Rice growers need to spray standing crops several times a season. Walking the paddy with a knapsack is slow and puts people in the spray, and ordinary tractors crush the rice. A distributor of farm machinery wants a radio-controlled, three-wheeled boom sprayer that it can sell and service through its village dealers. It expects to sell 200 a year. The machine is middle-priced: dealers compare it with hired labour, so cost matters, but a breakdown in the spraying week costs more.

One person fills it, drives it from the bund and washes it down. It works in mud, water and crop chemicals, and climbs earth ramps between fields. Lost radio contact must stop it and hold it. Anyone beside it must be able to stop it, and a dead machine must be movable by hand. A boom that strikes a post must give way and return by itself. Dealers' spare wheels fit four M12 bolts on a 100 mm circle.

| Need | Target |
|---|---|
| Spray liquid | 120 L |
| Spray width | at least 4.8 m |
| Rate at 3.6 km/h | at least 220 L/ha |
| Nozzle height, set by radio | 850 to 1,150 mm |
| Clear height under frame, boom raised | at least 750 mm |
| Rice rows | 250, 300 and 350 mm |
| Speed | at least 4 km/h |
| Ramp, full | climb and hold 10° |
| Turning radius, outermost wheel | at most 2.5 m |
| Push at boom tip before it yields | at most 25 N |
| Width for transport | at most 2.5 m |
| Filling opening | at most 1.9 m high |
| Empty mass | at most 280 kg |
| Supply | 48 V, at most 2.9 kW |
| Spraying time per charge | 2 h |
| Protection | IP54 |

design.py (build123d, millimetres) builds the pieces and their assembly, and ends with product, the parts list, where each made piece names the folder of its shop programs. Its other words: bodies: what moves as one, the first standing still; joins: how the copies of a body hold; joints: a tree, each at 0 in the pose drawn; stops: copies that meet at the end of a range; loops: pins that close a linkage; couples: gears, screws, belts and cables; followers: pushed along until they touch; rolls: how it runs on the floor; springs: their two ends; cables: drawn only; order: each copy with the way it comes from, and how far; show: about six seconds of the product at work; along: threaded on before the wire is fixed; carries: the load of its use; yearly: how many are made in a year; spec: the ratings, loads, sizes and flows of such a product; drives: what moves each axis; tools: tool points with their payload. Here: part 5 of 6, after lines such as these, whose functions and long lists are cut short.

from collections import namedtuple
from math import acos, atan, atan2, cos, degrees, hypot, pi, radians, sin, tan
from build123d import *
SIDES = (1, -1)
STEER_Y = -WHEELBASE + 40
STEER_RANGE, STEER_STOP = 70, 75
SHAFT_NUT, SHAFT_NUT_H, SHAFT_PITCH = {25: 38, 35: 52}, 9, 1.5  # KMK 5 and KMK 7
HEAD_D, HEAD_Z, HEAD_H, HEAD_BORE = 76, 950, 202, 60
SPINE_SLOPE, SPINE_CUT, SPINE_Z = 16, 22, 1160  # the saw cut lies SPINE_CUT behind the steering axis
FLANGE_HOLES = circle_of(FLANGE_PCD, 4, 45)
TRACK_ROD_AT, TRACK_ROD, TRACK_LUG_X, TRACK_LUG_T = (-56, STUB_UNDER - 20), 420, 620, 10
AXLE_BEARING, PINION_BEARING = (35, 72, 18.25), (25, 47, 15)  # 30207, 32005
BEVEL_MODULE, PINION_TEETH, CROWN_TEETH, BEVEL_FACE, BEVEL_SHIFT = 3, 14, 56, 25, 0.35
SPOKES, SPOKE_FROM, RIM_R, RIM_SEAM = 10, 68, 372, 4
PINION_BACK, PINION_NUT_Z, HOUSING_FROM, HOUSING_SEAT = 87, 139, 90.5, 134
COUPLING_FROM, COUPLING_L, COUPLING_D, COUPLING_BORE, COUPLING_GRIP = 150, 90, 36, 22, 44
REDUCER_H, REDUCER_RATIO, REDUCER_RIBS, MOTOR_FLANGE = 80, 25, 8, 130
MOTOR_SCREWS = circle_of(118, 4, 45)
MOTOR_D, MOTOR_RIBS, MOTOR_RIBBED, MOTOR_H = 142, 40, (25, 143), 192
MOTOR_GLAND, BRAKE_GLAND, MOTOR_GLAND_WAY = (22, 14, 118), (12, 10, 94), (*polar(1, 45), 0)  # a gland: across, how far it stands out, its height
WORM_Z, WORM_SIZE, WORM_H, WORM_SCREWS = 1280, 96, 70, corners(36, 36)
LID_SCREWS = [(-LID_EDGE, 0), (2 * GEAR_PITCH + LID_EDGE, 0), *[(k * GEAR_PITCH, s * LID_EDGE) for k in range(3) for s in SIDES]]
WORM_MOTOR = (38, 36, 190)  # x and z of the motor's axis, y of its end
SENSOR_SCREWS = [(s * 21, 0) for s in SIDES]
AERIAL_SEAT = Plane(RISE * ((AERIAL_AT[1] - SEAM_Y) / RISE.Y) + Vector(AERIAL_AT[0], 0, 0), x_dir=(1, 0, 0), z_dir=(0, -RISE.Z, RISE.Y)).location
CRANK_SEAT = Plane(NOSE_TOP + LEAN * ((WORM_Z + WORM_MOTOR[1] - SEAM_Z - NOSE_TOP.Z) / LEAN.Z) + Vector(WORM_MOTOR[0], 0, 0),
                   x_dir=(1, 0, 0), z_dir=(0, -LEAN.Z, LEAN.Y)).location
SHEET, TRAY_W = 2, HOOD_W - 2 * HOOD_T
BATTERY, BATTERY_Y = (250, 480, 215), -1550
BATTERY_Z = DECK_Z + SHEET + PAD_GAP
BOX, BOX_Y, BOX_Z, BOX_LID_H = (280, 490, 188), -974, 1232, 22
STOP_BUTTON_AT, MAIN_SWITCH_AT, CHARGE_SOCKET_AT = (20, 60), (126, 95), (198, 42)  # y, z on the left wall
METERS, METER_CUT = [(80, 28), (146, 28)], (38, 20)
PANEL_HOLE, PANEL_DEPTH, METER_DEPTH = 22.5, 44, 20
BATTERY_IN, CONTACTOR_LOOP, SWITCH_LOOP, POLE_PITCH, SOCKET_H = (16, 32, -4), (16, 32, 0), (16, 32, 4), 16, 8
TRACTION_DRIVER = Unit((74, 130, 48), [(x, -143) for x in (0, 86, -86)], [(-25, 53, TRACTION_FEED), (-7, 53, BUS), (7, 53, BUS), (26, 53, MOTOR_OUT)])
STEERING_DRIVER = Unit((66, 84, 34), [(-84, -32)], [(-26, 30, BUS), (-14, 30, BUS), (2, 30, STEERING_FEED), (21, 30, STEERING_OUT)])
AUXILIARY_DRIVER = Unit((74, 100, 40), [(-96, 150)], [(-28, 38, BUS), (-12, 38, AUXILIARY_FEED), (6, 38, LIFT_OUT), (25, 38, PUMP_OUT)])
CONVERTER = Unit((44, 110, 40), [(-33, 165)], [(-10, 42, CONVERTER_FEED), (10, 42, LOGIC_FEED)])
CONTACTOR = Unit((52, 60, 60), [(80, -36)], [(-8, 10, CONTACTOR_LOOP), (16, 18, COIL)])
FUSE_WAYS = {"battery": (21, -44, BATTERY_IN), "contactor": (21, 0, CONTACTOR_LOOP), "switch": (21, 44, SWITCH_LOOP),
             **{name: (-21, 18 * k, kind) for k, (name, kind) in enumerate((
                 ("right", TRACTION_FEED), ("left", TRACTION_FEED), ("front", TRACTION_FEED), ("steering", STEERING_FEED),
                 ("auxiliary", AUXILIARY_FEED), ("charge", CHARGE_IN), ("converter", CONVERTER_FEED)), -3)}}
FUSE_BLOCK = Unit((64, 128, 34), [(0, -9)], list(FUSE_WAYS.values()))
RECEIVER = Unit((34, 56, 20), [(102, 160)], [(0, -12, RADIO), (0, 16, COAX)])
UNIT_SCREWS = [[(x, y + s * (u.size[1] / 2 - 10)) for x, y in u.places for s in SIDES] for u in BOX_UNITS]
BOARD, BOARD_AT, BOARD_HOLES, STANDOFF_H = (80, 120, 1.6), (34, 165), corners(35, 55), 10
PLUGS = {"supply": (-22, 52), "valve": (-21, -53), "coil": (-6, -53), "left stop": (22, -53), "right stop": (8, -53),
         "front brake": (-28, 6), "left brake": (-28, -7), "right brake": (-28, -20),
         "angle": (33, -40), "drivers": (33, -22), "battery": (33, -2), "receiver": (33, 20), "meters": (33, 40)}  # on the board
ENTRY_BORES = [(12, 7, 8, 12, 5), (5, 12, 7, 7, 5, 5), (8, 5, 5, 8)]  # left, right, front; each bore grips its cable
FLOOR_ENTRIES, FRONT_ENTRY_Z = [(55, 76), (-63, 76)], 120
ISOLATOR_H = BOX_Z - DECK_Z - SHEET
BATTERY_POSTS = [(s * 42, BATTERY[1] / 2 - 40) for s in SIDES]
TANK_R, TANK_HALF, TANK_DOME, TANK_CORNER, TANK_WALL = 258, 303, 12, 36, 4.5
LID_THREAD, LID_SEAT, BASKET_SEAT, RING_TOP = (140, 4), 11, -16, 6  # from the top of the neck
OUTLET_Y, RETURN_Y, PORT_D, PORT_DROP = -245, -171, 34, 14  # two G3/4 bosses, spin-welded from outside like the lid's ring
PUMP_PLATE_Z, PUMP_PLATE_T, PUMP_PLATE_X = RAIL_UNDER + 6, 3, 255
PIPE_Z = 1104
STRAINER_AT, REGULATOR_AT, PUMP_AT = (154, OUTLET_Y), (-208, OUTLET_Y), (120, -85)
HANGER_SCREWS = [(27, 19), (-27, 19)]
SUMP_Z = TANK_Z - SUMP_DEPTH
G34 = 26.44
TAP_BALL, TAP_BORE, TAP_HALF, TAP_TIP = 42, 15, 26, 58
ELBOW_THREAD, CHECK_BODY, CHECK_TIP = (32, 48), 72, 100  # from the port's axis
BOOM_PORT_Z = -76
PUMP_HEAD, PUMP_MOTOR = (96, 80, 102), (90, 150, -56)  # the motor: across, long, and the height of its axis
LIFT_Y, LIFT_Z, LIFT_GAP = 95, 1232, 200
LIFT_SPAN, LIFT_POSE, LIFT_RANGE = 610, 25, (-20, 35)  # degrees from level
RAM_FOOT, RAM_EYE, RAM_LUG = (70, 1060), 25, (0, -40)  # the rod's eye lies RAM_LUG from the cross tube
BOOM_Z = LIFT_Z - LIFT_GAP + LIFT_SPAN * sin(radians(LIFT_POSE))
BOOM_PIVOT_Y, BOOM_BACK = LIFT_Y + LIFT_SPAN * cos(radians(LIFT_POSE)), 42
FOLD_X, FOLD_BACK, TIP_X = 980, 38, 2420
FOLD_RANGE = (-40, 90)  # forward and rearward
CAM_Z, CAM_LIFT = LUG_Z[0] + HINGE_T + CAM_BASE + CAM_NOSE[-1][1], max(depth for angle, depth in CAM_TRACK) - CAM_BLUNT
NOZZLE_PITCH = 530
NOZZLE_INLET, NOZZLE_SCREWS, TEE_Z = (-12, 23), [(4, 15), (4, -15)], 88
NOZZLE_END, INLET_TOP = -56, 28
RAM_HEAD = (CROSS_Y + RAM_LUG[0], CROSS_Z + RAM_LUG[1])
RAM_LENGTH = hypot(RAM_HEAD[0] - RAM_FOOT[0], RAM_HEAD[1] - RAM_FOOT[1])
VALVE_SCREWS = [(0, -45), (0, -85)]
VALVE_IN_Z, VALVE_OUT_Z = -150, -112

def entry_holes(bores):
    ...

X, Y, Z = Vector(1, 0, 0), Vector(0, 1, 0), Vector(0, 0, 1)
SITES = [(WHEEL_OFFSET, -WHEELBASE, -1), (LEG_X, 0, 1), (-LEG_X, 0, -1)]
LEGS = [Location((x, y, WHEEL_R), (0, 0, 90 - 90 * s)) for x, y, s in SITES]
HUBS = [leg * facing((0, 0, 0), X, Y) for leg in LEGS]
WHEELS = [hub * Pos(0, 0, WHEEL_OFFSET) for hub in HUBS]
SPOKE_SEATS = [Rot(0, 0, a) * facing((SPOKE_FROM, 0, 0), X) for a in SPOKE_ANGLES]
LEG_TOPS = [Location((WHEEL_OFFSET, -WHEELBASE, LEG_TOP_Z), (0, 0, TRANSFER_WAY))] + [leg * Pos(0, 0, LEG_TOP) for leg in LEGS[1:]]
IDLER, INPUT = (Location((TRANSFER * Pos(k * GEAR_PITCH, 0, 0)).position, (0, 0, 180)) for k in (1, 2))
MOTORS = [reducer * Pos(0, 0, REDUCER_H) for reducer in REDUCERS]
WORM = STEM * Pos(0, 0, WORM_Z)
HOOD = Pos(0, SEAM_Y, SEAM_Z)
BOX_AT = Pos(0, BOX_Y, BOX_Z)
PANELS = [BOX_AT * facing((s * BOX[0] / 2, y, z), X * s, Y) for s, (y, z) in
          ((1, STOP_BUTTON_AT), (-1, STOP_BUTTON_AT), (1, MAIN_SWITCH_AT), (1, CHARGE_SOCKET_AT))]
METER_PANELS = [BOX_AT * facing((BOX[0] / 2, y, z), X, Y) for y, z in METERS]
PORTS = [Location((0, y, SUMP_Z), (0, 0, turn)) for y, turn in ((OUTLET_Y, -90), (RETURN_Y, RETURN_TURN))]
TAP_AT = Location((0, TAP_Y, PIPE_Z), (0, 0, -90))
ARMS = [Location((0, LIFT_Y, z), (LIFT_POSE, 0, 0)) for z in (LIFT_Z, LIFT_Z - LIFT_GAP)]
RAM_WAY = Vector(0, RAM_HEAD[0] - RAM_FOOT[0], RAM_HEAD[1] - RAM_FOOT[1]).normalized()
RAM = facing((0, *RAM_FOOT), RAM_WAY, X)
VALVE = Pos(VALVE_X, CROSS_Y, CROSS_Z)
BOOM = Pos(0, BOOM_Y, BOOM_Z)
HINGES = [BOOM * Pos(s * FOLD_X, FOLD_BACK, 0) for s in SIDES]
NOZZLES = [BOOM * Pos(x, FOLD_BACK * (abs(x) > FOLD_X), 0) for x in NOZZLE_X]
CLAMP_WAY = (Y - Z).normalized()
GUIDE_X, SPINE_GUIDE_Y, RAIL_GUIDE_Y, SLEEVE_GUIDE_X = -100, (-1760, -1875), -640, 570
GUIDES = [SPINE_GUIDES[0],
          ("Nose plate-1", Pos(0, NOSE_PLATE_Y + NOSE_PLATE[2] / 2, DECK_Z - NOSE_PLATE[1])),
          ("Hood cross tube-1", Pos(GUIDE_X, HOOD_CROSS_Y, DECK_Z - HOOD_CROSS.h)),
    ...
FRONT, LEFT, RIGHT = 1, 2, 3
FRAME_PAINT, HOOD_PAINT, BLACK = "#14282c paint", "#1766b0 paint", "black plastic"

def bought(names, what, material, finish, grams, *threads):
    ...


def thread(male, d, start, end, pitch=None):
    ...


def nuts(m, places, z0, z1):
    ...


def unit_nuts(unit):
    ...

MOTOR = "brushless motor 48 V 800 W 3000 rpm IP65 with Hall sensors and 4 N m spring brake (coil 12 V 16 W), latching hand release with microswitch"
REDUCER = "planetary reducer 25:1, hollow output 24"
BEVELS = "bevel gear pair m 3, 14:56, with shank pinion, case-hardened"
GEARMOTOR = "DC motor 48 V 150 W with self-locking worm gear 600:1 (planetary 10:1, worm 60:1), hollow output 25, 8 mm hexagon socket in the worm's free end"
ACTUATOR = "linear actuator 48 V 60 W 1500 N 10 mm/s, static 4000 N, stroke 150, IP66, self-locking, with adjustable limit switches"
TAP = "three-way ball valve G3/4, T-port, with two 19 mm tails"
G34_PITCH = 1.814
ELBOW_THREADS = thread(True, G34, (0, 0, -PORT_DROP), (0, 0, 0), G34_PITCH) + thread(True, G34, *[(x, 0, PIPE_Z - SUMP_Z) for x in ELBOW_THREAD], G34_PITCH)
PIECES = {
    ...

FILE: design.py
    **bought("Wing plug", "rubber tube plug 20", "rubber EPDM", "black rubber", 3), **bought("Pin cap", "rubber cap for M12 bolt head", "rubber EPDM", "black rubber", 7),
    **bought("Crown wheel", BEVELS, "steel", "steel", 2000),
    **bought("Bevel pinion", BEVELS, "steel", "steel", 600, thread(True, PINION_BEARING[0], (0, 0, PINION_NUT_Z - 1), (0, 0, COUPLING_FROM), SHAFT_PITCH)),
    **bought("Motor stator", MOTOR, "aluminium", "#b9c2c6 paint", 3300, nuts(6, MOTOR_SCREWS, 0, 14)),
    **bought("Motor rotor", MOTOR, "steel", "steel", 1500), **bought("Motor brake", MOTOR, "steel", "blackened steel", 800),
    **bought("Motor cap", MOTOR, "aluminium", "#101c20 paint", 200),
    **bought("Reducer case", REDUCER, "aluminium", "#6f7d80 paint", 1400, nuts(10, FLANGE_HOLES, 0, 23)),
    **bought("Reducer carrier", REDUCER, "steel", "steel", 1000), **bought("Reducer sun", REDUCER, "steel", "steel", 65),
    **bought("Steering gearmotor", GEARMOTOR, "aluminium", "dark grey paint", 2900, nuts(8, WORM_SCREWS, 0, 16), nuts(4, SENSOR_SCREWS, WORM_H + 6, WORM_H - 4)),
    **bought("Steering output", GEARMOTOR, "bronze", "bronze", 700),
    **bought("Angle sensor", "absolute magnetic angle sensor 5 V 0.1 W IP67", "PBT-GF30", BLACK, 40),
    **bought("Actuator body", ACTUATOR, "aluminium", "dark grey paint", 1100), **bought("Actuator rod", ACTUATOR, "stainless steel", "stainless steel", 300),
    **bought("Battery", "LiFePO4 battery pack 48 V 60 Ah with BMS protection and thermistor", "steel", "black paint", 27000),
    **bought("Traction driver", "brushless motor driver 48 V 40 A with CAN and safe-torque-off input", "aluminium", "aluminium", 480, unit_nuts(TRACTION_DRIVER)),
    **bought("Steering driver", "DC motor driver 48 V 10 A with CAN and enable input", "aluminium", "aluminium", 200, unit_nuts(STEERING_DRIVER)),
    **bought("Auxiliary driver", "dual DC motor driver 48 V 2 x 10 A with soft start, current limits, CAN and enable input", "aluminium", "aluminium", 280,
             unit_nuts(AUXILIARY_DRIVER)),
    **bought("Converter", "DC-DC converter 48 V to 12 V 8 A, current limited", "aluminium", "aluminium", 280, unit_nuts(CONVERTER)),
    **bought("Contactor", "DC contactor 100 A, coil 12 V 3 W, with precharge resistor", "PBT-GF30", BLACK, 300, unit_nuts(CONTACTOR)),
    **bought("Fuse block", "fuse block 58 V with 100 A main fuse, branch fuses and coded two-pole sockets", "PBT-GF30", BLACK, 135, unit_nuts(FUSE_BLOCK)),
    **bought("Receiver", "radio receiver 2.4 GHz 5 V 0.5 W with gyroscope, tilt sensor and failsafe", "ABS", BLACK, 35, unit_nuts(RECEIVER)),
    **bought("Stop button", "emergency stop switch 22 mm, normally closed, IP65", "PA6", "#c0281e plastic", 50, thread(True, 22, (0, 0, 0), (0, 0, -14), 1)),
    **bought("Main switch", "battery isolator switch 22 mm, 60 V 100 A", "PA6", BLACK, 90, thread(True, 22, (0, 0, 0), (0, 0, -14), 1)),
    **bought("Charge socket", "charging socket 22 mm, 60 V 20 A, with cap", "PA6", BLACK, 35, thread(True, 22, (0, 0, 0), (0, 0, -14), 1)),
    **bought("Panel nut", "panel nut M22x1", "PA6", BLACK, 3, thread(False, 22, (0, 0, 0), (0, 0, 7), 1)),
    **bought("Meter", "snap-in panel meter 12 V 0.2 W", "ABS", "dark grey plastic", 20),
    **{name: piece for where, bores in zip(("Left", "Right", "Front"), ENTRY_BORES) for name, piece in
       bought(f"{where} cable entry", f"split cable grommet with strain relief, bores {bores}", "rubber EPDM", "black rubber", 25).items()},
    **bought("Box isolator", "rubber mount 30x40, M6 stud and nut", "rubber NR", "black rubber", 45, thread(True, 6, (0, 0, 0), (0, 0, -10)),
             nuts(6, [(0, 0)], ISOLATOR_H, ISOLATOR_H - 12)),
    **bought("Aerial", "puck aerial 2.4 GHz, M12 stud", "ASA", "white plastic", 50, thread(True, 12, (0, 0, 0), (0, 0, -10), 1)),
    **bought("Box vent", "membrane vent M12x1, IP67", "PA6", "dark grey plastic", 3, thread(True, 12, (0, 0, 0), (0, 0, -8), 1)),
    **bought(("Aerial nut", "Vent nut"), "panel nut M12x1", "stainless steel", "stainless steel", 4, thread(False, 12, (0, 0, 0), (0, 0, 4), 1)),
    **bought("Tank lid", "vented tank lid 140", "PP", "#a8322a plastic", 260, thread(True, LID_THREAD[0], (0, 0, LID_SEAT), (0, 0, BASKET_SEAT + 2), LID_THREAD[1])),
    **bought("Lid ring", "spin-weld ring for tank lid 140", "HDPE", BLACK, 110, thread(False, LID_THREAD[0], (0, 0, LID_SEAT), (0, 0, BASKET_SEAT), LID_THREAD[1])),
    **bought("Lid gasket", "lid gasket 140 EPDM", "rubber EPDM", "black rubber", 10), **bought("Fill basket", "fill basket 140", "PP", "white plastic", 150),
    **bought("Port boss", "spin-weld boss G3/4", "HDPE", BLACK, 14, thread(False, G34, (0, 0, -PORT_DROP), (0, 0, TANK_WALL), G34_PITCH)),
    **bought("Tank outlet", "swivel elbow G3/4 with FKM O-ring", "PP", BLACK, 60, ELBOW_THREADS),
    **bought("Tank return", "jet agitator 2 x 3 mm on swivel elbow G3/4 with FKM O-ring", "PP", BLACK, 70, ELBOW_THREADS),
    **bought("Check valve", "spring check valve G3/4 with 13 mm tail, FKM seat, opens at 0.2 bar", "PP", BLACK, 35,
             thread(False, G34, *[(0, 0, z) for z in ELBOW_THREAD], G34_PITCH)),
    **bought("Tap body", TAP, "PP", BLACK, 110, thread(False, G34, (-44, 0, 0), (-28, 0, 0), G34_PITCH)), **bought("Tap ball", TAP, "PP", BLACK, 35),
    **bought("Strainer", "suction strainer 50 mesh, 19 mm tails", "PP", BLACK, 240, nuts(6, HANGER_SCREWS, 0, -15)),
    **bought("Regulator", "pressure regulator 0 to 6 bar with 80 mesh screen and G1/4 gauge", "PP", BLACK, 480, nuts(6, HANGER_SCREWS, 0, -15)),
    **bought("Pump", "diaphragm pump 48 V 250 W, 16 L/min at 3 bar", "PP", BLACK, 3300, nuts(6, HANGER_SCREWS, 0, -15)),
    **bought("Boom valve", "solenoid valve 12 V 8 W with pressure sensor", "PP", BLACK, 320,
             *(thread(False, 6, (0, y, z), (-14, y, z)) for y, z in VALVE_SCREWS)),
    **bought("Nozzle body", "nozzle body with diaphragm check valve", "PP", BLACK, 40, nuts(4, NOZZLE_SCREWS, -0.5, -13)),
    **bought("Nozzle clamp", "pipe clamp 20 for nozzle body", "PP", BLACK, 4),
    **bought("Nozzle cap", "bayonet cap with flat-fan tip 110-02", "acetal (POM)", "#167a4a plastic", 7),
    **bought("Nozzle riser", "hose PU 8x6", "TPU", "#dfe6e2 plastic", 2), **bought("Nozzle tee", "push-in tee 8", "PBT-GF30", "dark grey plastic", 9),
}


def n(name, *numbers):
    return [f"{name}-{k}" for k in numbers or (1,)]


def share(name, k, count):
    """The k-th lot of count copies."""
    return n(name, *range((k - 1) * count + 1, k * count + 1))


def every(name, count):
    return share(name, 1, count)


def of(k, *names):
    return [f"{name}-{k}" for name in names]


def join(kind, copy, *others):
    return [[a, b, kind] for a in ([copy] if isinstance(copy, str) else copy) for other in others for b in ([other] if isinstance(other, str) else other)]


def pairs(kind, first, second):
    return [[a, b, kind] for a, b in zip(first, second)]


def nozzle(k):
    return of(k, "Nozzle body", "Nozzle clamp", "Nozzle cap") + share("Nozzle screw", k, 2) + (of(k - 1, "Nozzle riser", "Nozzle tee") if 1 < k < 10 else [])


def leg_copies(k):
    return (of(k, "Leg tube", "Hub case", "Hub cover", "Cover shim", "Cover O-ring", "Flange O-ring", "Axle seal", "Bearing shim", "Pinion housing",
               "Pinion shim", "Housing O-ring", "Reducer case", "Motor stator", "Motor brake", "Motor cap")
            + share("Leg flange", k, 2) + share("Cover screw", k, 6) + n("Oil plug", k, k + 3) + share("Axle bearing cup", k, 2)
            + share("Pinion bearing cup", k, 2) + share("Foot screw", k, 4) + share("Motor screw", k, 4))


CROSS_TUBES = {1: "Upper cross tube-1", 2: "Lower cross tube-1"}


def arm_copies(k):
    return share("Lift arm", k, 2) + [CROSS_TUBES[k]] + share("Arm boss", k, 4) + share("Arm bush", k, 8)


PLACE = {FRONT: "front", LEFT: "left", RIGHT: "right"}
WING_NOZZLES, BOOM_NOZZLES = {1: (8, 9, 10), 2: (3, 2, 1)}, (4, 5, 6, 7)
WING = {1: "left wing", 2: "right wing"}
*FRAME_GUIDES, FORK_GUIDE = every("Cable guide", len(GUIDES))
BODIES = {
    "frame": ["Rear cross tube-1"],
    "fork": leg_copies(FRONT) + of(1, "Stem", "Lower crown", "Upper crown", "Stem spacer", "Stem key", "Steering output", "Transfer case",
                                   "Transfer lid", "Idler pin", "Idler washer", "Pilot ring")
    + every("Stem nut", 3) + every("Crown screw", 4) + every("Steering bearing cone", 2) + every("Transfer lid screw", len(LID_SCREWS))
    + every("Transfer screw", 4) + every("Shaft bearing outer", 2) + [FORK_GUIDE],
    **{f"{PLACE[k]} wheel": of(k, "Axle", "Crown wheel", "Wheel hub", "Axle washer", "Axle bolt", "Wheel disc", "Rim", "Tyre", "Crown key", "Hub key")
       + share("Axle bearing cone", k, 2) + share("Spoke", k, SPOKES) + share("Spoke cap", k, SPOKES) + share("Wheel washer", k, 4)
       + share("Wheel bolt", k, 4) for k in PLACE},
    **{f"{PLACE[k]} shaft": of(k, "Bevel pinion", "Pinion nut", "Coupling", "Drive key") + share("Pinion bearing cone", k, 2) + share("Coupling key", k, 2)
       + (of(1, "Drive shaft", "Shaft bearing inner", "Transfer gear", "Gear circlip") if k == FRONT else n("Rear shaft", k - 1) + n("Reducer carrier", k))
       for k in PLACE},
    **{f"{PLACE[k]} rotor": of(k, "Motor rotor", "Reducer sun") for k in PLACE},
    "idler": of(1, "Idler gear", "Idler bearing"),
    "input": of(1, "Input shaft", "Reducer carrier") + of(2, "Transfer gear", "Gear circlip", "Shaft bearing inner") + n("Drive key", 4, 5),
    "upper arms": arm_copies(1) + every("Rod lug", 2) + of(2, "Clevis pin", "Clevis clip") + of(1, "Valve hanger", "Boom valve") + every("Valve screw", 2),
    "lower arms": arm_copies(2),
    "actuator": ["Actuator body-1"],
    "actuator rod": ["Actuator rod-1"],
    "boom": [copy for name in ("Boom tube", "Boom cheek", "Boom upright", "Hinge lug", "Keyed lug", "Hinge pin", "Hinge washer", "Hinge nut", "Pin cap",
                               "Cam nose", "Spring guide", "Wing spring") for copy in every(name, 2)] + every("Upright plug", 4)
    + [copy for k in (2, 4, 6, 8) for copy in of(k, "Pivot screw", "Pivot washer", "Pivot nut")]
    + [copy for k in BOOM_NOZZLES for copy in nozzle(k)],
    **{WING[k]: of(k, "Wing knuckle", "Cam track", "Spring seat", "Wing stop", "Wing tube", "Wing stay", "Wing plug") + share("Wing bush", k, 2)
       + [copy for j in WING_NOZZLES[k] for copy in nozzle(j)] for k in WING},
    "tap": ["Tap ball-1"],
}

# Steel is MIG welded in jigs, the saddles and sheets by stitches, the sleeves dressed flush; the stainless boom and the aluminium hood
# and box are TIG welded, and the tank's fittings spin-welded.
RAILS, ENTRIES = every("Rail", 2), of(1, "Left cable entry", "Right cable entry", "Front cable entry")
JOINS = [
    *join("weld", RAILS, "Nose plate-1", "Hood cross tube-1", "Middle cross tube-1", "Rear cross tube-1"),
    *join("weld", "Spine-1", "Nose plate-1", "Head tube-1", "Head strut-1", "Deck post-1"), *join("weld", every("Spine plate", 2), "Spine-1", "Nose plate-1"),
    *join("weld", "Deck rib-1", "Deck post-1", "Spine plate-1"), *[j for k in (1, 2) for j in join("weld", f"Brace-{k}", share("Brace sleeve", k, 2))],

    *join("weld", "Head tube-1", "Head strut-1", "Steering stop-1", "Bracket stay-1"), *join("weld", "Stay post-1", "Bracket stay-1"),
    *[j for k in range(1, 5) for j in join("weld", f"Track sleeve-{k}", share("Clamp boss", k, 2))], *join("weld", every("Tank stop", 2), every("Cradle angle", 2)),
    *join("weld", "Rear cross tube-1", n("Track sleeve", 1, 3), every("Actuator lug", 2), "Pump plate-1", every("Cradle angle", 2)),
    *join("weld", "Middle cross tube-1", n("Track sleeve", 2, 4), "Pump plate-1", every("Cradle angle", 2)),
    *[j for k in (1, 2) for j in join("weld", f"Rail-{k}", share("Track sleeve", k, 2), f"Lift post-{k}")
      + join("weld", f"Track sleeve-{2 * k - 1}", of(k, "Track lug", "Lift post"))
      + join("weld", f"Saddle web-{k}", every("Cradle angle", 2), f"Saddle band-{k}") + join("glue", f"Saddle liner-{k}", f"Saddle band-{k}")],
    *join("weld", "Battery tray-1", "Deck post-1", "Deck rib-1", "Nose plate-1", RAILS, every("Battery stop", 2)),
    *join("weld", "Box shelf-1", "Hood cross tube-1"),
    *join("press", "Battery tray-1", n("Hood nut", 1, 2, 4, 5), n("Deck nut", 1, 2, 3, 4, 7, 8)),
    *join("press", "Box shelf-1", n("Hood nut", 3, 6), n("Deck nut", 5, 6)),
    *pairs("weld", every("Cable guide", len(GUIDES)), [tube for tube, place in GUIDES]), *join("glue", "Battery pad-1", "Battery tray-1"),
    *join("weld", "Lower crown-1", "Leg tube-1", "Stem-1"), *join("press", "Lid gasket-1", "Tank lid-1"),
    *join("weld", "Tank-1", "Lid ring-1", every("Port boss", 2)), *join("snap", "Stay grommet-1", "Steering bracket-1"),
    *[j for k in (1, 2) for j in join("weld", f"Leg tube-{k + 1}", of(k, "Leg arm", "Rear stub", "Leg gusset", "Track gusset", "Brace foot lug"))
      + join("weld", f"Leg arm-{k}", of(k, "Front stub", "Track gusset", "Brace top lug")) + join("weld", f"Leg gusset-{k}", f"Rear stub-{k}")
      + join("weld", f"Corner gusset-{k}", of(k, "Front stub", "Brace top lug")) + join("press", f"Arm plug-{k}", f"Leg arm-{k}")],
    *[j for k in PLACE for j in join("weld", f"Leg tube-{k}", share("Leg flange", k, 2))
      + join("weld", share("Spoke", k, SPOKES), of(k, "Wheel disc", "Rim")) + join("overmould", f"Tyre-{k}", f"Rim-{k}")
      + pairs("weld", share("Spoke cap", k, SPOKES), share("Spoke", k, SPOKES))
      + pairs("press", share("Axle bearing cup", k, 2), of(k, "Hub case", "Hub cover")) + join("press", f"Axle seal-{k}", f"Hub case-{k}")
      + join("press", f"Axle-{k}", share("Axle bearing cone", k, 2), f"Crown wheel-{k}")
      + join("press", f"Pinion housing-{k}", share("Pinion bearing cup", k, 2)) + join("press", f"Bevel pinion-{k}", f"Pinion bearing cone-{2 * k - 1}", f"Coupling-{k}")],
    *pairs("snap", every("Gear circlip", 2), ["Drive shaft-1", "Input shaft-1"]), *join("press", "Idler bearing-1", "Idler gear-1"),
    *join("press", "Idler pin-1", "Transfer case-1"),
    *pairs("press", every("Shaft bearing outer", 2), ["Leg flange-2", "Pilot ring-1"]), *pairs("press", every("Shaft bearing inner", 2), ["Drive shaft-1", "Input shaft-1"]),
    *join("press", "Head tube-1", every("Steering bearing cup", 2), every("Steering seal", 2)), *join("press", "Stem-1", "Steering bearing cone-1"),
    *join("weld", "Control box-1", "Box back-1", "Box front-1"), *join("press", "Control box-1", every("Board standoff", 4)),
    *join("press", "Box back-1", share("Lid standoff", 1, 2)), *join("press", "Box front-1", share("Lid standoff", 2, 2)),
    *join("snap", "Control box-1", every("Meter", 2), ENTRIES[:2]), *join("snap", "Box front-1", ENTRIES[2]), *join("glue", "Box seal-1", "Box lid-1"),
    *join("weld", "Hood front-1", "Hood nose-1", "Hood rear-1"), *join("snap", "Hood plug-1", "Hood nose-1"),
    *[j for k in (1, 2) for j in join("weld", CROSS_TUBES[k], share("Lift arm", k, 2))],
    *[j for k in range(1, 5) for j in join("weld", f"Lift arm-{k}", share("Arm boss", k, 2))],
    *[j for k in range(1, 9) for j in join("press", f"Arm boss-{k}", share("Arm bush", k, 2))],
    *join("weld", CROSS_TUBES[1], every("Rod lug", 2), "Valve hanger-1"), *pairs("snap", every("Clevis clip", 2), every("Clevis pin", 2)),
    *join("weld", every("Boom tube", 2), every("Boom cheek", 2), every("Boom upright", 2)),
    *[j for k in WING for j in join("weld", f"Boom upright-{k}", of(k, "Hinge lug", "Keyed lug")) + join("press", f"Boom upright-{k}", share("Upright plug", k, 2))
      + join("press", f"Pin cap-{k}", f"Hinge pin-{k}") + join("weld", f"Wing knuckle-{k}", of(k, "Cam track", "Wing stop", "Wing tube", "Wing stay"))
      + join("weld", f"Wing stay-{k}", f"Wing tube-{k}") + join("press", f"Wing knuckle-{k}", share("Wing bush", k, 2))
      + join("press", f"Wing plug-{k}", f"Wing tube-{k}") + join("clamp", f"Wing tube-{k}", n("Nozzle clamp", *WING_NOZZLES[k]))],
    *pairs("solder", every("Cam nose", 2), every("Keyed lug", 2)),  # silver-brazed by torch, so that the open wing has no backlash
    *join("clamp", "Boom tube-1", n("Nozzle clamp", *BOOM_NOZZLES)),
    *pairs("snap", every("Nozzle cap", 10), every("Nozzle body", 10)),  # a bayonet that turns a quarter
    # the risers are held by the collets of push-in fittings
    *pairs("press", every("Nozzle riser", 8), every("Nozzle body", 9)[1:]), *pairs("press", every("Nozzle tee", 8), every("Nozzle riser", 8)),
]


def hinge(name, on, moves, at, axis, **more):
    return {"name": name, "type": "hinge", "on": on, "moves": moves, "at": [round(v, 4) for v in at], "axis": list(axis), **more}


def ram_length(slope):
    eye = Vector(LIFT_Y, LIFT_Z) + Vector(RAM_HEAD[0] - LIFT_Y, RAM_HEAD[1] - LIFT_Z).rotate(Axis.Z, slope - LIFT_POSE)
    return (eye - Vector(RAM_FOOT)).length


CARRIER = {FRONT: "fork", LEFT: "frame", RIGHT: "frame"}
JOINTS = [
    hinge("steer", "frame", "fork", (0, STEER_Y, HEAD_Z + HEAD_H / 2), Z, range=[-STEER_RANGE, STEER_RANGE]),
    *[hinge(f"{PLACE[k]} {part}", CARRIER[k], f"{PLACE[k]} {part}", place.position, axis) for k in PLACE for part, place, axis in
      (("wheel", HUBS[k - 1], X), ("shaft", LEG_TOPS[k - 1], Z), ("rotor", MOTORS[k - 1], Z))],
    hinge("idler", "fork", "idler", IDLER.position, Z), hinge("input", "fork", "input", INPUT.position, Z),
    hinge("lift", "frame", "upper arms", ARMS[0].position, X, range=[a - LIFT_POSE for a in LIFT_RANGE]),
    hinge("lower arms", "frame", "lower arms", ARMS[1].position, X),
    hinge("boom", "upper arms", "boom", (0, BOOM_PIVOT_Y, BOOM_Z + LIFT_GAP), X),
    hinge("actuator swing", "frame", "actuator", (0, *RAM_FOOT), X),
    {"name": "actuator stroke", "type": "slide", "on": "actuator", "moves": "actuator rod", "at": [0, *RAM_HEAD], "axis": list(RAM_WAY),
     "range": [ram_length(a) - RAM_LENGTH for a in LIFT_RANGE]},
    *[hinge(f"{WING[k]} fold", "boom", WING[k], HINGES[k - 1].position, Z, type="turn-slide",
            range={"turn": sorted(s * end for end in FOLD_RANGE), "slide": [0, CAM_LIFT]}) for k, s in zip(WING, SIDES)],
    hinge("tap", "frame", "tap", TAP_AT.position, Z, range=[-90, 90], holds_by=["Tap body-1", "Tap ball-1"]),
]
COUPLES = [
    *[{"follows": f"{PLACE[k]} shaft", "drive": f"{PLACE[k]} wheel", "ratio": SITES[k - 1][2] * CROWN_TEETH / PINION_TEETH,
       "between": of(k, "Bevel pinion", "Crown wheel")} for k in PLACE],
    {"follows": "idler", "drive": "front shaft", "ratio": -1, "between": ["Idler gear-1", "Transfer gear-1"]},
    {"follows": "input", "drive": "idler", "ratio": -1, "between": ["Transfer gear-2", "Idler gear-1"]},
    *[{"follows": f"{PLACE[k]} rotor", "drive": "input" if k == FRONT else f"{PLACE[k]} shaft", "ratio": REDUCER_RATIO,
       "between": of(k, "Reducer sun", "Reducer carrier"), "unit": True} for k in PLACE],
]


# ---------------------------------------------------------------- order of assembly; screws without a lock nut go in with threadlocker
# Shims, the transfer lid and the faces at reducers and upper crown get liquid sealant. The hubs take gear oil up to their level ports;
# the transfer case, the steering bearings and the wings' cams take grease.
def put(copies, way=None, travel=60, **more):
    return [{"put": [copies] if isinstance(copies, str) else copies, **({"from": [round(v, 6) for v in way], "travel": travel} if way else {}), **more}]


def one_by_one(copies, ways, travel=60):
    return [step for copy, way in zip(copies, ways) for step in put(copy, way, travel)]


def group(name, steps_, way, travel):
    return [{"group": name, "steps": steps_}, *put("@" + name, way, travel)]


def way_of(place, local=Z):
    return (place * Pos(local)).position - place.position


BOTH = (X, -X)
SPINE_UP = way_of(Rot(SPINE_SLOPE, 0, 0))
FRAME_STEPS = [
    *put("Rear cross tube-1"), *one_by_one(RAILS, BOTH), *put("Middle cross tube-1", Z), *put("Hood cross tube-1", Z), *put("Nose plate-1", -Y),
    *put("Spine-1", -Y), *one_by_one(every("Spine plate", 2), (SPINE_UP, -Z)), *put("Head tube-1", -Y), *put("Steering stop-1", X), *put("Head strut-1", X),
    *put("Deck post-1", Z), *put("Bracket stay-1", Z), *put("Stay post-1", Z), *put("Deck rib-1", Z),
    *put("Pump plate-1", -Z), *put(every("Track sleeve", 4), -Z), *put(every("Track lug", 2), -Z, 90), *put(every("Clamp boss", 8), CLAMP_WAY, 30),
    *put(every("Lift post", 2), Y, 90), *put("Actuator lug-1", Y, 90), *put("Actuator lug-2", Y, 90), *put(FRAME_GUIDES, -Z, 20),
    *put(every("Cradle angle", 2), Z), *put(every("Tank stop", 2), Z), *put(every("Saddle web", 2), Z, 90),
    *put(every("Saddle band", 2), Z, 90), *put("Battery tray-1", Z), *put(every("Battery stop", 2), Z), *put("Box shelf-1", Z),
    *put(n("Hood nut", 1, 2, 3), -X, 20), *put(n("Hood nut", 4, 5, 6), X, 20), *put(every("Deck nut", 8), -Z, 8), *put(every("Saddle liner", 2), Z, 90),
    *[step for k, out in enumerate(BOTH, 1) for step in put(f"Cradle washer-{k}", out, 20) + put([f"Cradle bolt-{k}", *share("Cradle screw", k, 2)], out, 30)
      + put(f"Cradle nut-{k}", -out, 20)],
]


def hub_steps(k):
    out, key = way_of(HUBS[k - 1]), way_of(HUBS[k - 1], X)
    bearing = lambda name, j: of(2 * k - 2 + j, f"{name} bearing cup", f"{name} bearing cone")
    axle = [*put(f"Axle-{k}"), *put(f"Crown key-{k}", key, 20), *put(f"Crown wheel-{k}", -out)]
    cover = [*put(f"Hub cover-{k}"), *put(bearing("Axle", 2), out, 30), *put(f"Cover shim-{k}", out, 20), *put(f"Cover O-ring-{k}", out, 20),
             *put(f"Oil plug-{k}", -out, 20)]
    pinion = [*put(f"Pinion housing-{k}"), *put(bearing("Pinion", 1), -Z, 30), *put(bearing("Pinion", 2), Z, 40), *put(f"Bevel pinion-{k}", -Z, 120),
              *put(f"Pinion nut-{k}", Z), *put(f"Coupling key-{2 * k - 1}", way_of(LEGS[k - 1], X), 15), *put(f"Coupling-{k}", Z),
              *put(f"Pinion shim-{k}", -Z, 80), *put(f"Housing O-ring-{k}", -Z, 70), *put(f"Oil plug-{k + 3}", -out, 20)]
    return [*put(f"Hub case-{k}"), *put(f"Bearing shim-{k}", -out, 120), *put(bearing("Axle", 1), -out, 120),
            *group(f"axle {k}", axle, -out, 180), *group(f"cover {k}", cover, -out, 40), *put(share("Cover screw", k, 6), -out, 30),
            *group(f"pinion {k}", pinion, Z, 90), *put(f"Axle seal-{k}", out), *put(f"Hub key-{k}", key, 20), *put(f"Wheel hub-{k}", out, 80),
            *put(f"Axle washer-{k}", out, 20), *put(f"Axle bolt-{k}", out, 45)]


def shaft_steps(k):
    key = way_of(LEGS[k - 1], X)
    shaft = put("Drive shaft-1") + put(of(1, "Shaft bearing outer", "Shaft bearing inner"), Z) if k == FRONT else put(f"Rear shaft-{k - 1}")
    return [*put(f"Flange O-ring-{k}", -Z, 30), *group(f"hub {k}", hub_steps(k), -Z, 120), *one_by_one(share("Foot screw", k, 4), [Z] * 4, 55),
            *group(f"shaft {k}", [*shaft, *put([f"Coupling key-{2 * k}", f"Drive key-{k}"], key, 15)], Z, 620)]


def motor_steps(k):
    up = way_of(MOTORS[k - 1])
    return [*put(of(k, "Reducer case", "Reducer carrier", "Reducer sun")), *put(of(k, "Motor stator", "Motor rotor", "Motor brake", "Motor cap"), up),
            *put(share("Motor screw", k, 4), -up, 24)]


def wheel_steps(k):
    out = way_of(HUBS[k - 1])
    spokes = [step for j, way in enumerate((way_of(WHEELS[k - 1] * seat) for seat in SPOKE_SEATS), (k - 1) * SPOKES + 1)
              for step in group(f"spoke {j}", [*put(f"Spoke-{j}"), *put(f"Spoke cap-{j}", -way, 10)], way, 40)]
    wheel = [*put(f"Wheel disc-{k}"), *spokes, *put(f"Rim-{k}", out), *put(f"Tyre-{k}", in_place="poured")]
    return [*group(f"wheel {k}", wheel, out, 60), *put(share("Wheel washer", k, 4), out, 30), *put(share("Wheel bolt", k, 4), out, 35)]


def rear_leg_steps(j):
    k, out = j + 1, BOTH[j - 1]
    leg = [*put(f"Leg tube-{k}"), *one_by_one(share("Leg flange", k, 2), (-Z, Z), 30), *put(f"Rear stub-{j}", -out), *put(f"Leg arm-{j}", -Y),
           *put(f"Front stub-{j}", -out), *put(of(j, "Leg gusset", "Track gusset", "Brace top lug"), -Z), *put(f"Corner gusset-{j}", -Z),
           *put(f"Brace foot lug-{j}", -Y), *put(f"Arm plug-{j}", -Y, 20), *shaft_steps(k),
           *group(f"brace {j}", [*put(f"Brace-{j}"), *put(share("Brace sleeve", j, 2), out, 40)], out, 60), *put(share("Brace bolt", j, 2), out),
           *put(share("Brace nut", j, 2), -out, 20), *group(f"motor {k}", motor_steps(k), Z, 70), *one_by_one(share("Flange screw", j, 4), [-Z] * 4, 40)]
    rod_nuts = share("Rod nut", j, 3)
    clamps = [step for i in range(4 * j - 3, 4 * j + 1) for step in
              group(f"clamp {i}", [*put(f"Clamp screw-{i}"), *put(f"Clamp nut-{i}", -CLAMP_WAY, 35)], CLAMP_WAY, 30)]
    return [*put(f"Track rod-{j}", out), *put(rod_nuts[0], out, TRACK_ROD), *put(rod_nuts[1], out, 200), *group(f"leg {k}", leg, out, 350),
            *put(rod_nuts[2], out, 180), *put(f"Stop nut-{j}", out, 100), *clamps]


INPUT_KEY = way_of(INPUT, X)
FORK_STEPS = [
    *put(of(1, "Steering bearing cup", "Steering bearing cone"), -Z), *put("Steering seal-1", -Z),
    *put(of(2, "Steering bearing cup", "Steering bearing cone"), Z), *put("Steering seal-2", Z),
    *group("fork", [*put("Leg tube-1"), *put("Lower crown-1", Z, 260), *put("Stem-1", Z), *one_by_one(every("Leg flange", 2), (-Z, Z), 30),
                    *put(FORK_GUIDE, -Z, 20), *shaft_steps(FRONT)], -Z, 450),
    *put("Stem spacer-1", Z, 220), *put("Stem nut-1", Z, 200), *put("Stem nut-2", Z, 190), *put("Upper crown-1", Z, 190), *put("Transfer case-1", Z),
    *one_by_one(n("Crown screw", 1, 2, 4), [-Z] * 3, 50), *put("Crown screw-3", path=[[0, 0, -50], [0, 80, 0], [250, 0, 0]]), *put("Stem nut-3", Z, 180),
    *group("front motor", [*motor_steps(FRONT),
                           *group("input shaft", [*put("Input shaft-1"), *put("Drive key-4", INPUT_KEY, 15)], Z, 60), *put("Pilot ring-1", Z, 70),
                           *put(of(2, "Shaft bearing outer", "Shaft bearing inner"), Z), *put("Drive key-5", INPUT_KEY, 15)], -Z, 70),
    *put(every("Transfer screw", 4), Z, 85), *put(every("Transfer gear", 2), Z), *put(every("Gear circlip", 2), Z, 30),
    *group("idler", [*put("Idler gear-1"), *put("Idler bearing-1", Z, 30), *put("Idler pin-1", Z, 45), *put("Idler washer-1", -Z, 20)], Z, 60),
    *put("Transfer lid-1", Z, 20), *put(every("Transfer lid screw", len(LID_SCREWS)), Z, 30), *put("Stem key-1", X, 15),
    *group("steering drive", [*put("Steering bracket-1"), *put("Stay grommet-1", -Z, 20), *put("Stay sleeve-1", Z, 20),
                              *put(of(1, "Steering gearmotor", "Steering output"), Z, 30), *put(every("Gearmotor screw", 4), -Z, 25)], Z, 100),
    *put("Stay washer-1", path=[[0, 0, 2], [-60, 0, 0]]), *put("Stay screw-1", Z, 45),
    *put("Angle sensor-1", Z, 20), *put(every("Sensor screw", 2), Z, 25),
]
PANEL_WAYS = [way_of(panel) for panel in PANELS]
BOX_STEPS = [
    *put("Control box-1"), *put("Box back-1", Y, 30), *put("Box front-1", -Y, 30), *put(every("Board standoff", 4), -Z, 20), *put(every("Lid standoff", 4), -Z, 15),
    *one_by_one(ENTRIES, (-Z, -Z, -Y), 20), *put("Box vent-1", X, 20), *put("Vent nut-1", -X, 20),
    *[step for copy in every("Traction driver", 3) + of(1, "Steering driver", "Auxiliary driver", "Converter", "Contactor", "Fuse block", "Receiver",
                                                        "Controller board") for step in put(copy, Z, 200)],
    *put(every("Unit screw", len(sum(UNIT_SCREWS, []))), -Z, 20), *put(every("Board screw", 4), Z, 20),
    *one_by_one(every("Stop button", 2) + of(1, "Main switch", "Charge socket"), PANEL_WAYS), *one_by_one(every("Panel nut", 4), [-w for w in PANEL_WAYS], 50),
    *put(every("Meter", 2), X, 30),
]
ELECTRIC_STEPS = [
    *put(every("Box isolator", 4), Z, 20), *group("control box", BOX_STEPS, Z, 60), *put(every("Box screw", 4), Z, 30),
    *group("box lid", [*put("Box lid-1"), *put("Box seal-1", -Z, 30)], Z, 40), *put(every("Box lid screw", 4), Z, 20),
    *put("Battery pad-1", Z), *put("Battery-1", Z, 200), *put(every("Battery strap", 2), Z, 240), *put(every("Battery screw", 4), Z, 20),
]
TANK_STEPS = [
    *put(of(1, "Strainer", "Regulator", "Pump"), -Z, 100), *put(every("Hanger screw", 6), Z, 20),
    *group("tank", [*put("Tank-1"), *put(every("Port boss", 2), -Z, 20), *put("Lid ring-1", Z, 40)], Z, 200),
    *group("outlet", [*put("Tank outlet-1"), *put(of(1, "Tap body", "Tap ball"), -Y, 30)], -Z, 120),
    *group("return", [*put("Tank return-1"), *put("Check valve-1", way_of(PORTS[1], X), 30)], -Z, 120),
    *put(every("Strap jam nut", 8), Y, 30),
    *put(every("Tank strap", 2), in_place="opened"), *one_by_one(every("Strap cleat", 4), BOTH * 2, 40), *put(every("Strap bolt", 4), -Z, 45),
    *put(every("Strap nut", 4), Z, 14), *put("Fill basket-1", Z, 170), *group("tank lid", [*put("Tank lid-1"), *put("Lid gasket-1", -Z, 30)], Z, 40),
]


def arm_steps(k):
    lugs = [*put("Rod lug-1", X, 600), *put("Rod lug-2", -X, 600), *put("Valve hanger-1", -X, 600)] if k == 1 else []
    return [*put(CROSS_TUBES[k]), *lugs, *one_by_one(share("Lift arm", k, 2), BOTH), *put(share("Arm boss", 2 * k - 1, 2), X),
            *put(share("Arm boss", 2 * k, 2), -X), *put(share("Arm bush", k, 8)[::2], X, 20), *put(share("Arm bush", k, 8)[1::2], -X, 20)]


def pivot_steps(*numbers):
    out = lambda k: BOTH[(k - 1) // 2 % 2]
    return [step for k in numbers for step in put(f"Pivot washer-{k}", Z, 40) + put(f"Pivot screw-{k}", -out(k), 75) + put(f"Pivot nut-{k}", out(k), 20)]


def nozzle_steps(numbers):
    fed = [k - 1 for k in numbers if 1 < k < 10]
    return [*put(n("Nozzle body", *numbers), -Z), *put(n("Nozzle clamp", *numbers), Z, 40), *put([s for k in numbers for s in share("Nozzle screw", k, 2)], Z, 30),
            *put(n("Nozzle cap", *numbers), -Z, 20), *put(n("Nozzle riser", *fed), Z, 20), *put(n("Nozzle tee", *fed), Z, 20)]


def wing_steps(k):
    out = BOTH[k - 1]
    wing = [*put(f"Wing knuckle-{k}"), *put(f"Wing stop-{k}", -Z, 60), *put(f"Cam track-{k}", -Z, 20), *put(f"Wing tube-{k}", out), *put(f"Wing stay-{k}", out + Z),
            *one_by_one(share("Wing bush", k, 2), (-Z, Z), 30), *put(f"Wing plug-{k}", out, 20), *nozzle_steps(WING_NOZZLES[k]), *put(f"Spring seat-{k}", Z, 20)]
    # the spring drops in at its free length; the nut then draws it 10 shorter
    return [{"group": WING[k], "steps": wing}, *put("@" + WING[k], path=[[0, 0, 20], [0, 90, 0]]),
            *put(f"Wing spring-{k}", Z, 70), *put(f"Spring guide-{k}", Z, 30), *put(f"Hinge pin-{k}", Z, 340),
            *put(f"Hinge washer-{k}", -Z, 35), *put(f"Hinge nut-{k}", -Z, 35), *put(f"Pin cap-{k}", Z, 20)]


BOOM_STEPS = [
    *put(of(1, "Actuator body", "Actuator rod"), Y, 90), *put("Clevis pin-1", X), *put("Clevis clip-1", Y, 25),
    *group("lower arms", arm_steps(2), Y, 90), *pivot_steps(5, 7), *group("upper arms", arm_steps(1), Z, 90), *pivot_steps(1, 3),
    *put("Boom valve-1", -X, 30), *put(every("Valve screw", 2), X, 20), *put("Clevis pin-2", X), *put("Clevis clip-2", Y, 25),
    *group("boom", [*put("Boom cheek-1"), *put(every("Boom tube", 2), X, 1600), *put("Boom cheek-2", -X, 420), *one_by_one(every("Boom upright", 2), BOTH),
                    *put(every("Hinge lug", 2) + every("Keyed lug", 2), Y), *put(every("Cam nose", 2), Z, 20),
                    *put(n("Upright plug", 1, 3), -Z, 20), *put(n("Upright plug", 2, 4), Z, 20), *nozzle_steps(BOOM_NOZZLES)], Y, 120),
    *pivot_steps(2, 4, 6, 8), *wing_steps(1), *wing_steps(2),
]
AERIAL_UP = way_of(AERIAL_SEAT)
HOOD_STEPS = [
    *group("hood", [*put("Hood front-1"), *put("Hood nose-1", -Y), *put("Hood rear-1", Y),
                    *put("Aerial-1", AERIAL_UP, 20), *put("Aerial nut-1", -AERIAL_UP, 20), *put("Hood plug-1", way_of(CRANK_SEAT), 20)], Z, 400),
    *[step for k, out in enumerate(BOTH, 1) for step in put([f"Hood clip-{k}", *share("Hood washer", k, 2)], out, 20)
      + put(n("Hood screw", k, 2 * k + 1, 2 * k + 2), out, 20)],
]
ORDER = [*FRAME_STEPS, *rear_leg_steps(1), *rear_leg_steps(2), *FORK_STEPS, *[step for k in PLACE for step in wheel_steps(k)],
         *TANK_STEPS, *ELECTRIC_STEPS, *BOOM_STEPS, *HOOD_STEPS]


# ---------------------------------------------------------------- cables and hoses
def cable(d, *path, finish="black rubber", widest=160):
    """A run along corners, each rounded as far as its legs allow. A name among them is the body that carries those after it."""
    body, bodies, points = "frame", [], []
    for item in path:
        if isinstance(item, str):
            body = item
        else:
            bodies.append(body)
            points.append(Vector(item))
    legs = [b - a for a, b in zip(points, points[1:])]
    turns = [0] + [tan(radians(a.get_angle(b)) / 2) for a, b in zip(legs, legs[1:])] + [0]
    through = [[bodies[0], points[0], legs[0]]]
    for k in range(1, len(points)):
        near = legs[k - 1:k + 1]
        radius = min(widest, *(leg.length / max(turns[j] + turns[j + 1], 1e-6) for j, leg in enumerate(near, k - 1)))
        for way, leg in zip((-1, 1), near):
            spot = points[k] + leg.normalized() * way * radius * turns[k]
            if (spot - through[-1][1]).length > 1:
                through.append([bodies[k], spot, leg])
    return {"d": d, "finish": finish, "through": [[b, [round(v, 2) for v in p], [round(v, 4) for v in u.normalized()]] for b, p, u in through]}


def at(place, *point):
    return (place * Pos(*point)).position


def rising(x, y, z, top):
    return [at(BOX_AT, x, y, z), at(BOX_AT, x, y, top)]


def socket(unit, number, top, copy=0, pole=0):
    """From a unit's socket straight up to top, above the box's floor; pole is 1 or -1 where each core runs by itself."""
    (x, y), (u, v, kind) = unit.places[copy], unit.sockets[number]
    return rising(x + u, y + v + pole * POLE_PITCH / 2, SHEET + unit.size[2] + SOCKET_H, top)


def fuse(name, top, pole=0):
    return socket(FUSE_BLOCK, list(FUSE_WAYS).index(name), top, pole=pole)


def plug(name, top):
    return rising(BOARD_AT[0] + PLUGS[name][0], BOARD_AT[1] + PLUGS[name][1], STANDOFF_H + BOARD[2], top)


def behind(panel, aside, clear, depth=PANEL_DEPTH):
    """From the back of a part in the box's wall."""
    return [at(panel, aside, 0, -depth), at(panel, aside, 0, -depth - clear)]


def floor_entry(side, hole, top, low):
    x, y = FLOOR_ENTRIES[side][0] + entry_holes(ENTRY_BORES[side])[hole], FLOOR_ENTRIES[side][1]
    return [at(BOX_AT, x, y, z) for z in (top, 8, -8, low - BOX_Z)]


def front_entry(hole, before, after):
    return [at(BOX_AT, FRONT_HOLES[hole], y - BOX[1] / 2, FRONT_ENTRY_Z) for y in (-before, -8, 8, after)]


def guide(k, x, depth, reach=45, slope=0):
    return [at(GUIDES[k][1], x, y, y * tan(radians(slope)) - depth) for y in (-reach, -5, 5, reach)]


def gland(k, clear, size=MOTOR_GLAND):
    d, out, z = size
    return [at(MOTORS[k - 1], *(Vector(MOTOR_GLAND_WAY) * (MOTOR_D / 2 + out + r) + Z * z)) for r in (clear, 0)]


def jumper(d, start, end, **look):
    return cable(d, *start, *end[::-1], widest=6 * d, **look)


def battery_lead(side, hole, **look):
    post = Vector(BATTERY_POSTS[side][0], BATTERY_Y + BATTERY_POSTS[side][1] + 9, BATTERY_Z + BATTERY[2] + 10)
    end = fuse("battery", FRONT_ENTRY_Z, -SIDES[side])
    return cable(8, post, post + Y * 72, *front_entry(hole, 46, 60), *end[::-1], **look)


def rear_motor_cable(k):
    s, side = SIDES[k - LEFT], k - LEFT
    down = gland(k, 40)[0]
    return cable(12, *socket(TRACTION_DRIVER, MOTOR_SOCKET, 150, k - 1), *floor_entry(side, 2 + s, 150, 1040), (s * 190, -830, 1040),
                 *guide(5 + side, 0, 24, 70), (s * 470, -470, 1075), *guide(7 + side, 0, 22), (s * 690, -190, 950), (down.X - s * 10, down.Y, 900),
                 (down.X, down.Y, 1080), *gland(k, 40))


def rear_brake_cable(k):
    """Beside the motor's cable."""
    s, side = SIDES[k - LEFT], k - LEFT
    down, top = gland(k, 22, BRAKE_GLAND)[0], (56, 142)[side]
    return cable(5, *plug(f"{PLACE[k]} brake", top), *floor_entry(side, 2 + 2 * s, top, 1062), (s * 200, -836, 1062), *guide(5 + side, s * 7, 15, 70),
                 (s * 477, -477, 1088), *guide(7 + side, s * 6, 10), (s * 700, -190, 960), (down.X, down.Y, 916), (down.X, down.Y, 1080), *gland(k, 22, BRAKE_GLAND))


def to_front(x, depth, sag):
    """From the floor of the box, in two sags, to behind the steering head."""
    return [(2 * x, -1080, sag), *guide(1, x, depth + 1, 45, SPINE_SLOPE)[::-1], (3 * x, -1570, sag - 35), *guide(0, x, depth, 50)[::-1]]


def to_fork(x, depth):
    """From the last guide on the spine, in a short slack bend, through the guide under the stem."""
    return [*guide(9, x, depth, 75 - depth)[2::-1], "fork", *guide(10, x, depth, 55 + depth)[:0:-1], at(GUIDES[10][1], x, -40, -depth)]


def to_rear(x):
    return [*guide(2, x, 14), (GUIDE_X + x, -520, 1090), *guide(3, x, 10), *guide(4, x, 10, 35)]


def tee(k, side):
    return [at(NOZZLES[k - 1], NOZZLE_INLET[0] + side * x, NOZZLE_INLET[1], TEE_Z) for x in (20, 75)]


def boom_hoses(k):
    """From the valve to the five nozzles of one side."""
    s, wing = SIDES[k - 1], WING[k]
    first, second, third, fourth, last = range(6, 11) if s > 0 else range(5, 0, -1)
    port = at(VALVE, -18 + 8 * s, 34, VALVE_OUT_Z)
    inlet = at(NOZZLES[last - 1], *NOZZLE_INLET, INLET_TOP)
    over = lambda x, y, z: at(BOOM, s * x, y, z)
    return [cable(8, *path, finish=PALE_HOSE, widest=400) for path in (
        ["upper arms", port, port + Y * 60, (port.X + s * 15, 520, 1030), "boom", (port.X + s * 40, 640, BOOM_Z + TEE_Z),
         over(40 + s * port.X, NOZZLE_INLET[1], TEE_Z), *tee(first, -s)[::-1]],
        ["boom", *tee(first, s), over(NOZZLE_PITCH, 40, 50), *tee(second, -s)[::-1]],
        ["boom", *tee(second, s), over(FOLD_X - 60, 95, 120), wing, over(FOLD_X + 170, 95, 120), *tee(third, -s)[::-1]],
        [wing, *tee(third, s), over(3 * NOZZLE_PITCH, 61, 15), *tee(fourth, -s)[::-1]],
        [wing, *tee(fourth, s), over(4 * NOZZLE_PITCH - 60, 61, 30), inlet + Vector(-s * 130, 0, 120), inlet + Z * 85, inlet])]


RED, GREY, PALE_HOSE = "#b3261e rubber", "grey rubber", "#dfe6e2 plastic"
FRONT_HOLES = entry_holes(ENTRY_BORES[2])
STEERING_MOTOR_END = at(WORM, WORM_MOTOR[0] - 33, WORM_MOTOR[2] - 25, WORM_MOTOR[1])
SENSOR_END, AERIAL_END = at(WORM, 0, 15, WORM_H + 20), at(HOOD * AERIAL_SEAT, 0, 0, -10)
PUMP_END, VALVE_END = Vector(PUMP_AT[0] - 20, PUMP_AT[1] - PUMP_HEAD[1] / 2, PUMP_PLATE_Z - 80), at(VALVE, -36, 0, -55)
BOOM_PORT = Vector(REGULATOR_AT[0], REGULATOR_AT[1] + 57, PUMP_PLATE_Z + BOOM_PORT_Z)
TAP_TAIL, SUCTION_X, PRESSURE_X = at(TAP_AT, TAP_TIP, 0, 0), STRAINER_AT[0] + 67, REGULATOR_AT[0] - 63  # the tips of the tails
TAP_TURN, U_TURN = STRAINER_AT[0] / 2, (PUMP_AT[1] - OUTLET_Y) / 2
DRAIN_BEND, DRAIN_DROP = 80, 170
SUPPLY_SOCKET, MOTOR_SOCKET = 0, 3  # on every traction driver

# Supply rails
#   48 V, 60 A (100 A fuse): battery > main fuse > main switch > fuse block; 16 mm2 cores, the black one returns to the battery.
#   48 V drive bus: fuse block > contactor > fuse block > 40 A branches to the traction drivers (2 x 6 mm2), 10 A to the steering driver and
#   15 A to the auxiliary driver (2 x 1.5).
#   48 V, 20 A: charging socket > fuse block, on the battery's side of the main switch (2 x 4).
#   12 V, 8 A: fuse block > converter (2 x 1.5) > controller board, plug "supply" (2 x 1.5). It feeds no motor: the three brakes take 4 A;
#   valve, coils, meters and the board's 5 V for logic and sensors 1.3 A.
# Drives, sensors and stops
#   Front, left and right motor (20 A, 35 A peak), each with its Hall sensors: traction driver 1, 2, 3; cable of 3 x 6 + 5 x 0.5.
#   Their spring brakes (1.3 A) and the switches of their release levers: plugs "front brake", "left brake" and "right brake"; 4 x 0.5.
#   Steering motor (4 A, 8 A peak): steering driver; 2 x 1.5. Angle sensor: plug "angle"; 3 x 0.22.
#   Lift actuator (1.3 A, limited to 2; limit switches inside) and pump (5.2 A, limited to 8): auxiliary driver, which ramps both up; 2 x 1.5.
#   Boom valve (0.7 A) and its pressure sensor: MOSFET and analogue input, plug "valve"; 5 x 0.33.
#   CAN and the drivers' enable: plug "drivers" > traction drivers 2, 1, 3 > steering driver > auxiliary driver; plug "battery" > BMS.
#   Receiver: plug "receiver"; its aerial by coax, which unplugs under the hood's nose.
#   The stop loop is the two buttons, plugs "left stop" and "right stop", and the three release switches, all in series. It feeds the boom valve,
#   the contactor's coil (plug "coil"), the board's brake relay and the drivers' enable inputs. The last three return through two MOSFETs: the
#   processor's, and one on the receiver's failsafe output, which the transmitter's stop or a lost link opens without the processor.
#   Any of these takes the battery off the drive bus, blocks the drivers' bridges and cuts the brakes' coils, which rolling motors cannot feed.
# Liquid: the pump's 16 L/min at 3 bar are 80 W, a third of its 250. Ten tips take 7.9 L/min, which is 250 L/ha at 1 m/s; the other 8 leave
# the agitator's two jets at 9 m/s, and drive the liquid along the tank's floor.
# Each hose lies over its tail under a worm clip, and the cables are tied to their guides; runs end at the tips, without clips or plugs
CABLES = [
    battery_lead(0, 3, finish=RED), battery_lead(1, 0),
    cable(5, (FRONT_HOLES[2], BATTERY_Y + BATTERY[1] / 2, BOX_Z + FRONT_ENTRY_Z), *front_entry(2, 8, 40)[1:], at(BOX_AT, 45, -100, 172),
          *plug("battery", 172)[::-1], finish=GREY, widest=50),
    cable(5, AERIAL_END, AERIAL_END - AERIAL_UP * 25, (FRONT_HOLES[1], -1500, 1435), (FRONT_HOLES[1], -1275, 1435), *front_entry(1, 56, 40),
          at(BOX_AT, 20, -100, 178), *socket(RECEIVER, 1, 178)[::-1], widest=50),
    *[cable(8, *fuse("switch", top, pole), at(BOX_AT, -8, MAIN_SWITCH_AT[0] - 5 * pole, top), *behind(PANELS[2], -5 * pole, 20)[::-1], finish=RED, widest=36)
      for pole, top in ((-1, 112), (1, 90))],
    *[jumper(8, fuse("contactor", 105, pole), socket(CONTACTOR, 0, 105, pole=pole), finish=RED) for pole in SIDES],
    *[jumper(9, fuse(PLACE[k], top), socket(TRACTION_DRIVER, SUPPLY_SOCKET, top, k - 1)) for k, top in zip(PLACE, (118, 112, 86))],
    jumper(7, fuse("steering", 125), socket(STEERING_DRIVER, 2, 125)),
    jumper(7, fuse("auxiliary", 158), socket(AUXILIARY_DRIVER, 1, 158)),
    jumper(7, fuse("converter", 148), socket(CONVERTER, 0, 148)),
    cable(8, *fuse("charge", 160), at(BOX_AT, 10, CHARGE_SOCKET_AT[0], 160), *behind(PANELS[3], 0, 45)[::-1], widest=48),
    jumper(6, socket(CONVERTER, 1, 75), plug("supply", 75)),
    jumper(4, plug("coil", 120), socket(CONTACTOR, 1, 120), finish=GREY),
    jumper(4, plug("left stop", STOP_BUTTON_AT[1]), behind(PANELS[0], 0, 50), finish=GREY),
    cable(4, *plug("right stop", 56), at(BOX_AT, 0, 86, 56), at(BOX_AT, -32, 66, 56), *behind(PANELS[1], 0, 25)[::-1], finish=GREY, widest=24),
    jumper(5, plug("drivers", 166), socket(TRACTION_DRIVER, 2, 166, 1), finish=GREY),
    jumper(5, socket(TRACTION_DRIVER, 1, 124, 1), socket(TRACTION_DRIVER, 2, 124, 0), finish=GREY),
    jumper(5, socket(TRACTION_DRIVER, 1, 135, 0), socket(TRACTION_DRIVER, 2, 135, 2), finish=GREY),
    jumper(5, socket(TRACTION_DRIVER, 1, 80, 2), socket(STEERING_DRIVER, 1, 80), finish=GREY),
    jumper(5, socket(STEERING_DRIVER, 0, 90), socket(AUXILIARY_DRIVER, 0, 90), finish=GREY),
    jumper(4, plug("receiver", 60), socket(RECEIVER, 0, 60), finish=GREY),
    cable(3, *plug("meters", 75), at(BOX_AT, 84, METERS[0][0] + 16, 75), *behind(METER_PANELS[0], 7, 18, METER_DEPTH)[::-1], finish=GREY, widest=18),
    jumper(3, behind(METER_PANELS[0], 12, 11, METER_DEPTH), behind(METER_PANELS[1], -12, 11, METER_DEPTH), finish=GREY),
    rear_motor_cable(LEFT), rear_motor_cable(RIGHT),
    rear_brake_cable(LEFT), rear_brake_cable(RIGHT),
    # beyond the fork's guide the two front cables are tied together, in a loop to the right of the wheel that is too short to reach the tyre
    cable(12, *socket(TRACTION_DRIVER, MOTOR_SOCKET, 76, 0), at(BOX_AT, 42, -86, 162), *floor_entry(0, 0, 162, 1045), *to_front(0, 24, 1060),
          *to_fork(0, 24), (-50, -2130, 880), (-40, -2215, 935), *gland(FRONT, 50)),
    cable(5, *plug("front brake", 66), *floor_entry(1, 5, 66, 1084), *to_front(7, 16, 1084), *to_fork(7, 16),
          (-62, -2130, 892), (-52, -2218, 952), *gland(FRONT, 45, BRAKE_GLAND)),

    cable(7, *socket(STEERING_DRIVER, 3, 70), *floor_entry(1, 3, 70, 1090), *to_front(-6, 9, 1095), (-70, -1880, 955),
          STEERING_MOTOR_END - X * 75, STEERING_MOTOR_END, widest=110),
    cable(5, *plug("angle", 102), *floor_entry(1, 4, 102, 1090), *to_front(6, 9, 1095), (-88, -1872, 995), (-88, -1872, SENSOR_END.Z),
          SENSOR_END + Y * 50, SENSOR_END, widest=110),
    cable(8, *socket(AUXILIARY_DRIVER, 3, 86), *floor_entry(0, 2, 86, 1090), (90, -840, 1095), (190, -810, 1100), *guide(5, 0, 9, 60),
          (372, -440, 1115), (350, -400, 930), (470, -385, 930), (470, -385, 1060), (260, -385, 1060), (PUMP_END.X - 5, -385, 1025),
          PUMP_END - Y * 70, PUMP_END, widest=90),
    cable(7, *socket(AUXILIARY_DRIVER, 2, 90), *floor_entry(0, 1, 90, 1080), (-20, -820, 1080), *to_rear(5), "actuator", at(RAM, -70, -21, 67), at(RAM, -22, -21, 67)),
    cable(7, *plug("valve", 75), *floor_entry(1, 2, 75, 1100), (-85, -830, 1100), *to_rear(-5), (-150, 150, 1150),
          "upper arms", VALVE_END + Vector(-70, -110, -20), VALVE_END - X * 70, VALVE_END),
    # 19 mm hose: tap > drain, whose open end goes into a can; tap > strainer > pump.
    # 13 mm pressure hose: pump > regulator > check valve > tank, and regulator > boom valve.
    cable(25, at(TAP_AT, 0, TAP_TIP, 0), *[at(TAP_AT, 0, TAP_TIP + DRAIN_BEND, z) for z in (0, -DRAIN_DROP)]),
    cable(25, TAP_TAIL, *[(x, TAP_TAIL.Y - TAP_TURN, PIPE_Z) for x in (0, STRAINER_AT[0])], (STRAINER_AT[0], OUTLET_Y - 61, PIPE_Z)),
    cable(25, (SUCTION_X, OUTLET_Y, PIPE_Z), *[(SUCTION_X + U_TURN, y, PIPE_Z) for y in (OUTLET_Y, PUMP_AT[1])],
          (PUMP_AT[0] + PUMP_HEAD[0] / 2 + 32, PUMP_AT[1], PIPE_Z)),
    cable(19, (PUMP_AT[0] - PUMP_HEAD[0] / 2 - 28, PUMP_AT[1], PIPE_Z), *[(PRESSURE_X - U_TURN, y, PIPE_Z) for y in (PUMP_AT[1], OUTLET_Y)],
          (PRESSURE_X, OUTLET_Y, PIPE_Z)),
    cable(19, (REGULATOR_AT[0] + 63, OUTLET_Y, PIPE_Z), *[at(PORTS[1], r, 0, PIPE_Z - SUMP_Z) for r in (129, CHECK_TIP)]),
    cable(19, BOOM_PORT, BOOM_PORT + Y * 260, (-250, 190, 1075), "upper arms", at(VALVE, -190, -60, VALVE_IN_Z), at(VALVE, -150, 0, VALVE_IN_Z),
          at(VALVE, -64, 0, VALVE_IN_Z)),
    *boom_hoses(1), *boom_hoses(2),
]

WHEEL_TORQUE = 0.85 * 800 / (3000 * pi / 30) * REDUCER_RATIO * CROWN_TEETH / PINION_TEETH  # N m, at 85 % efficiency
RAM_LEVER = min((ram_length(a + 0.5) - ram_length(a - 0.5)) / radians(1) for a in LIFT_RANGE)  # mm, at its shortest
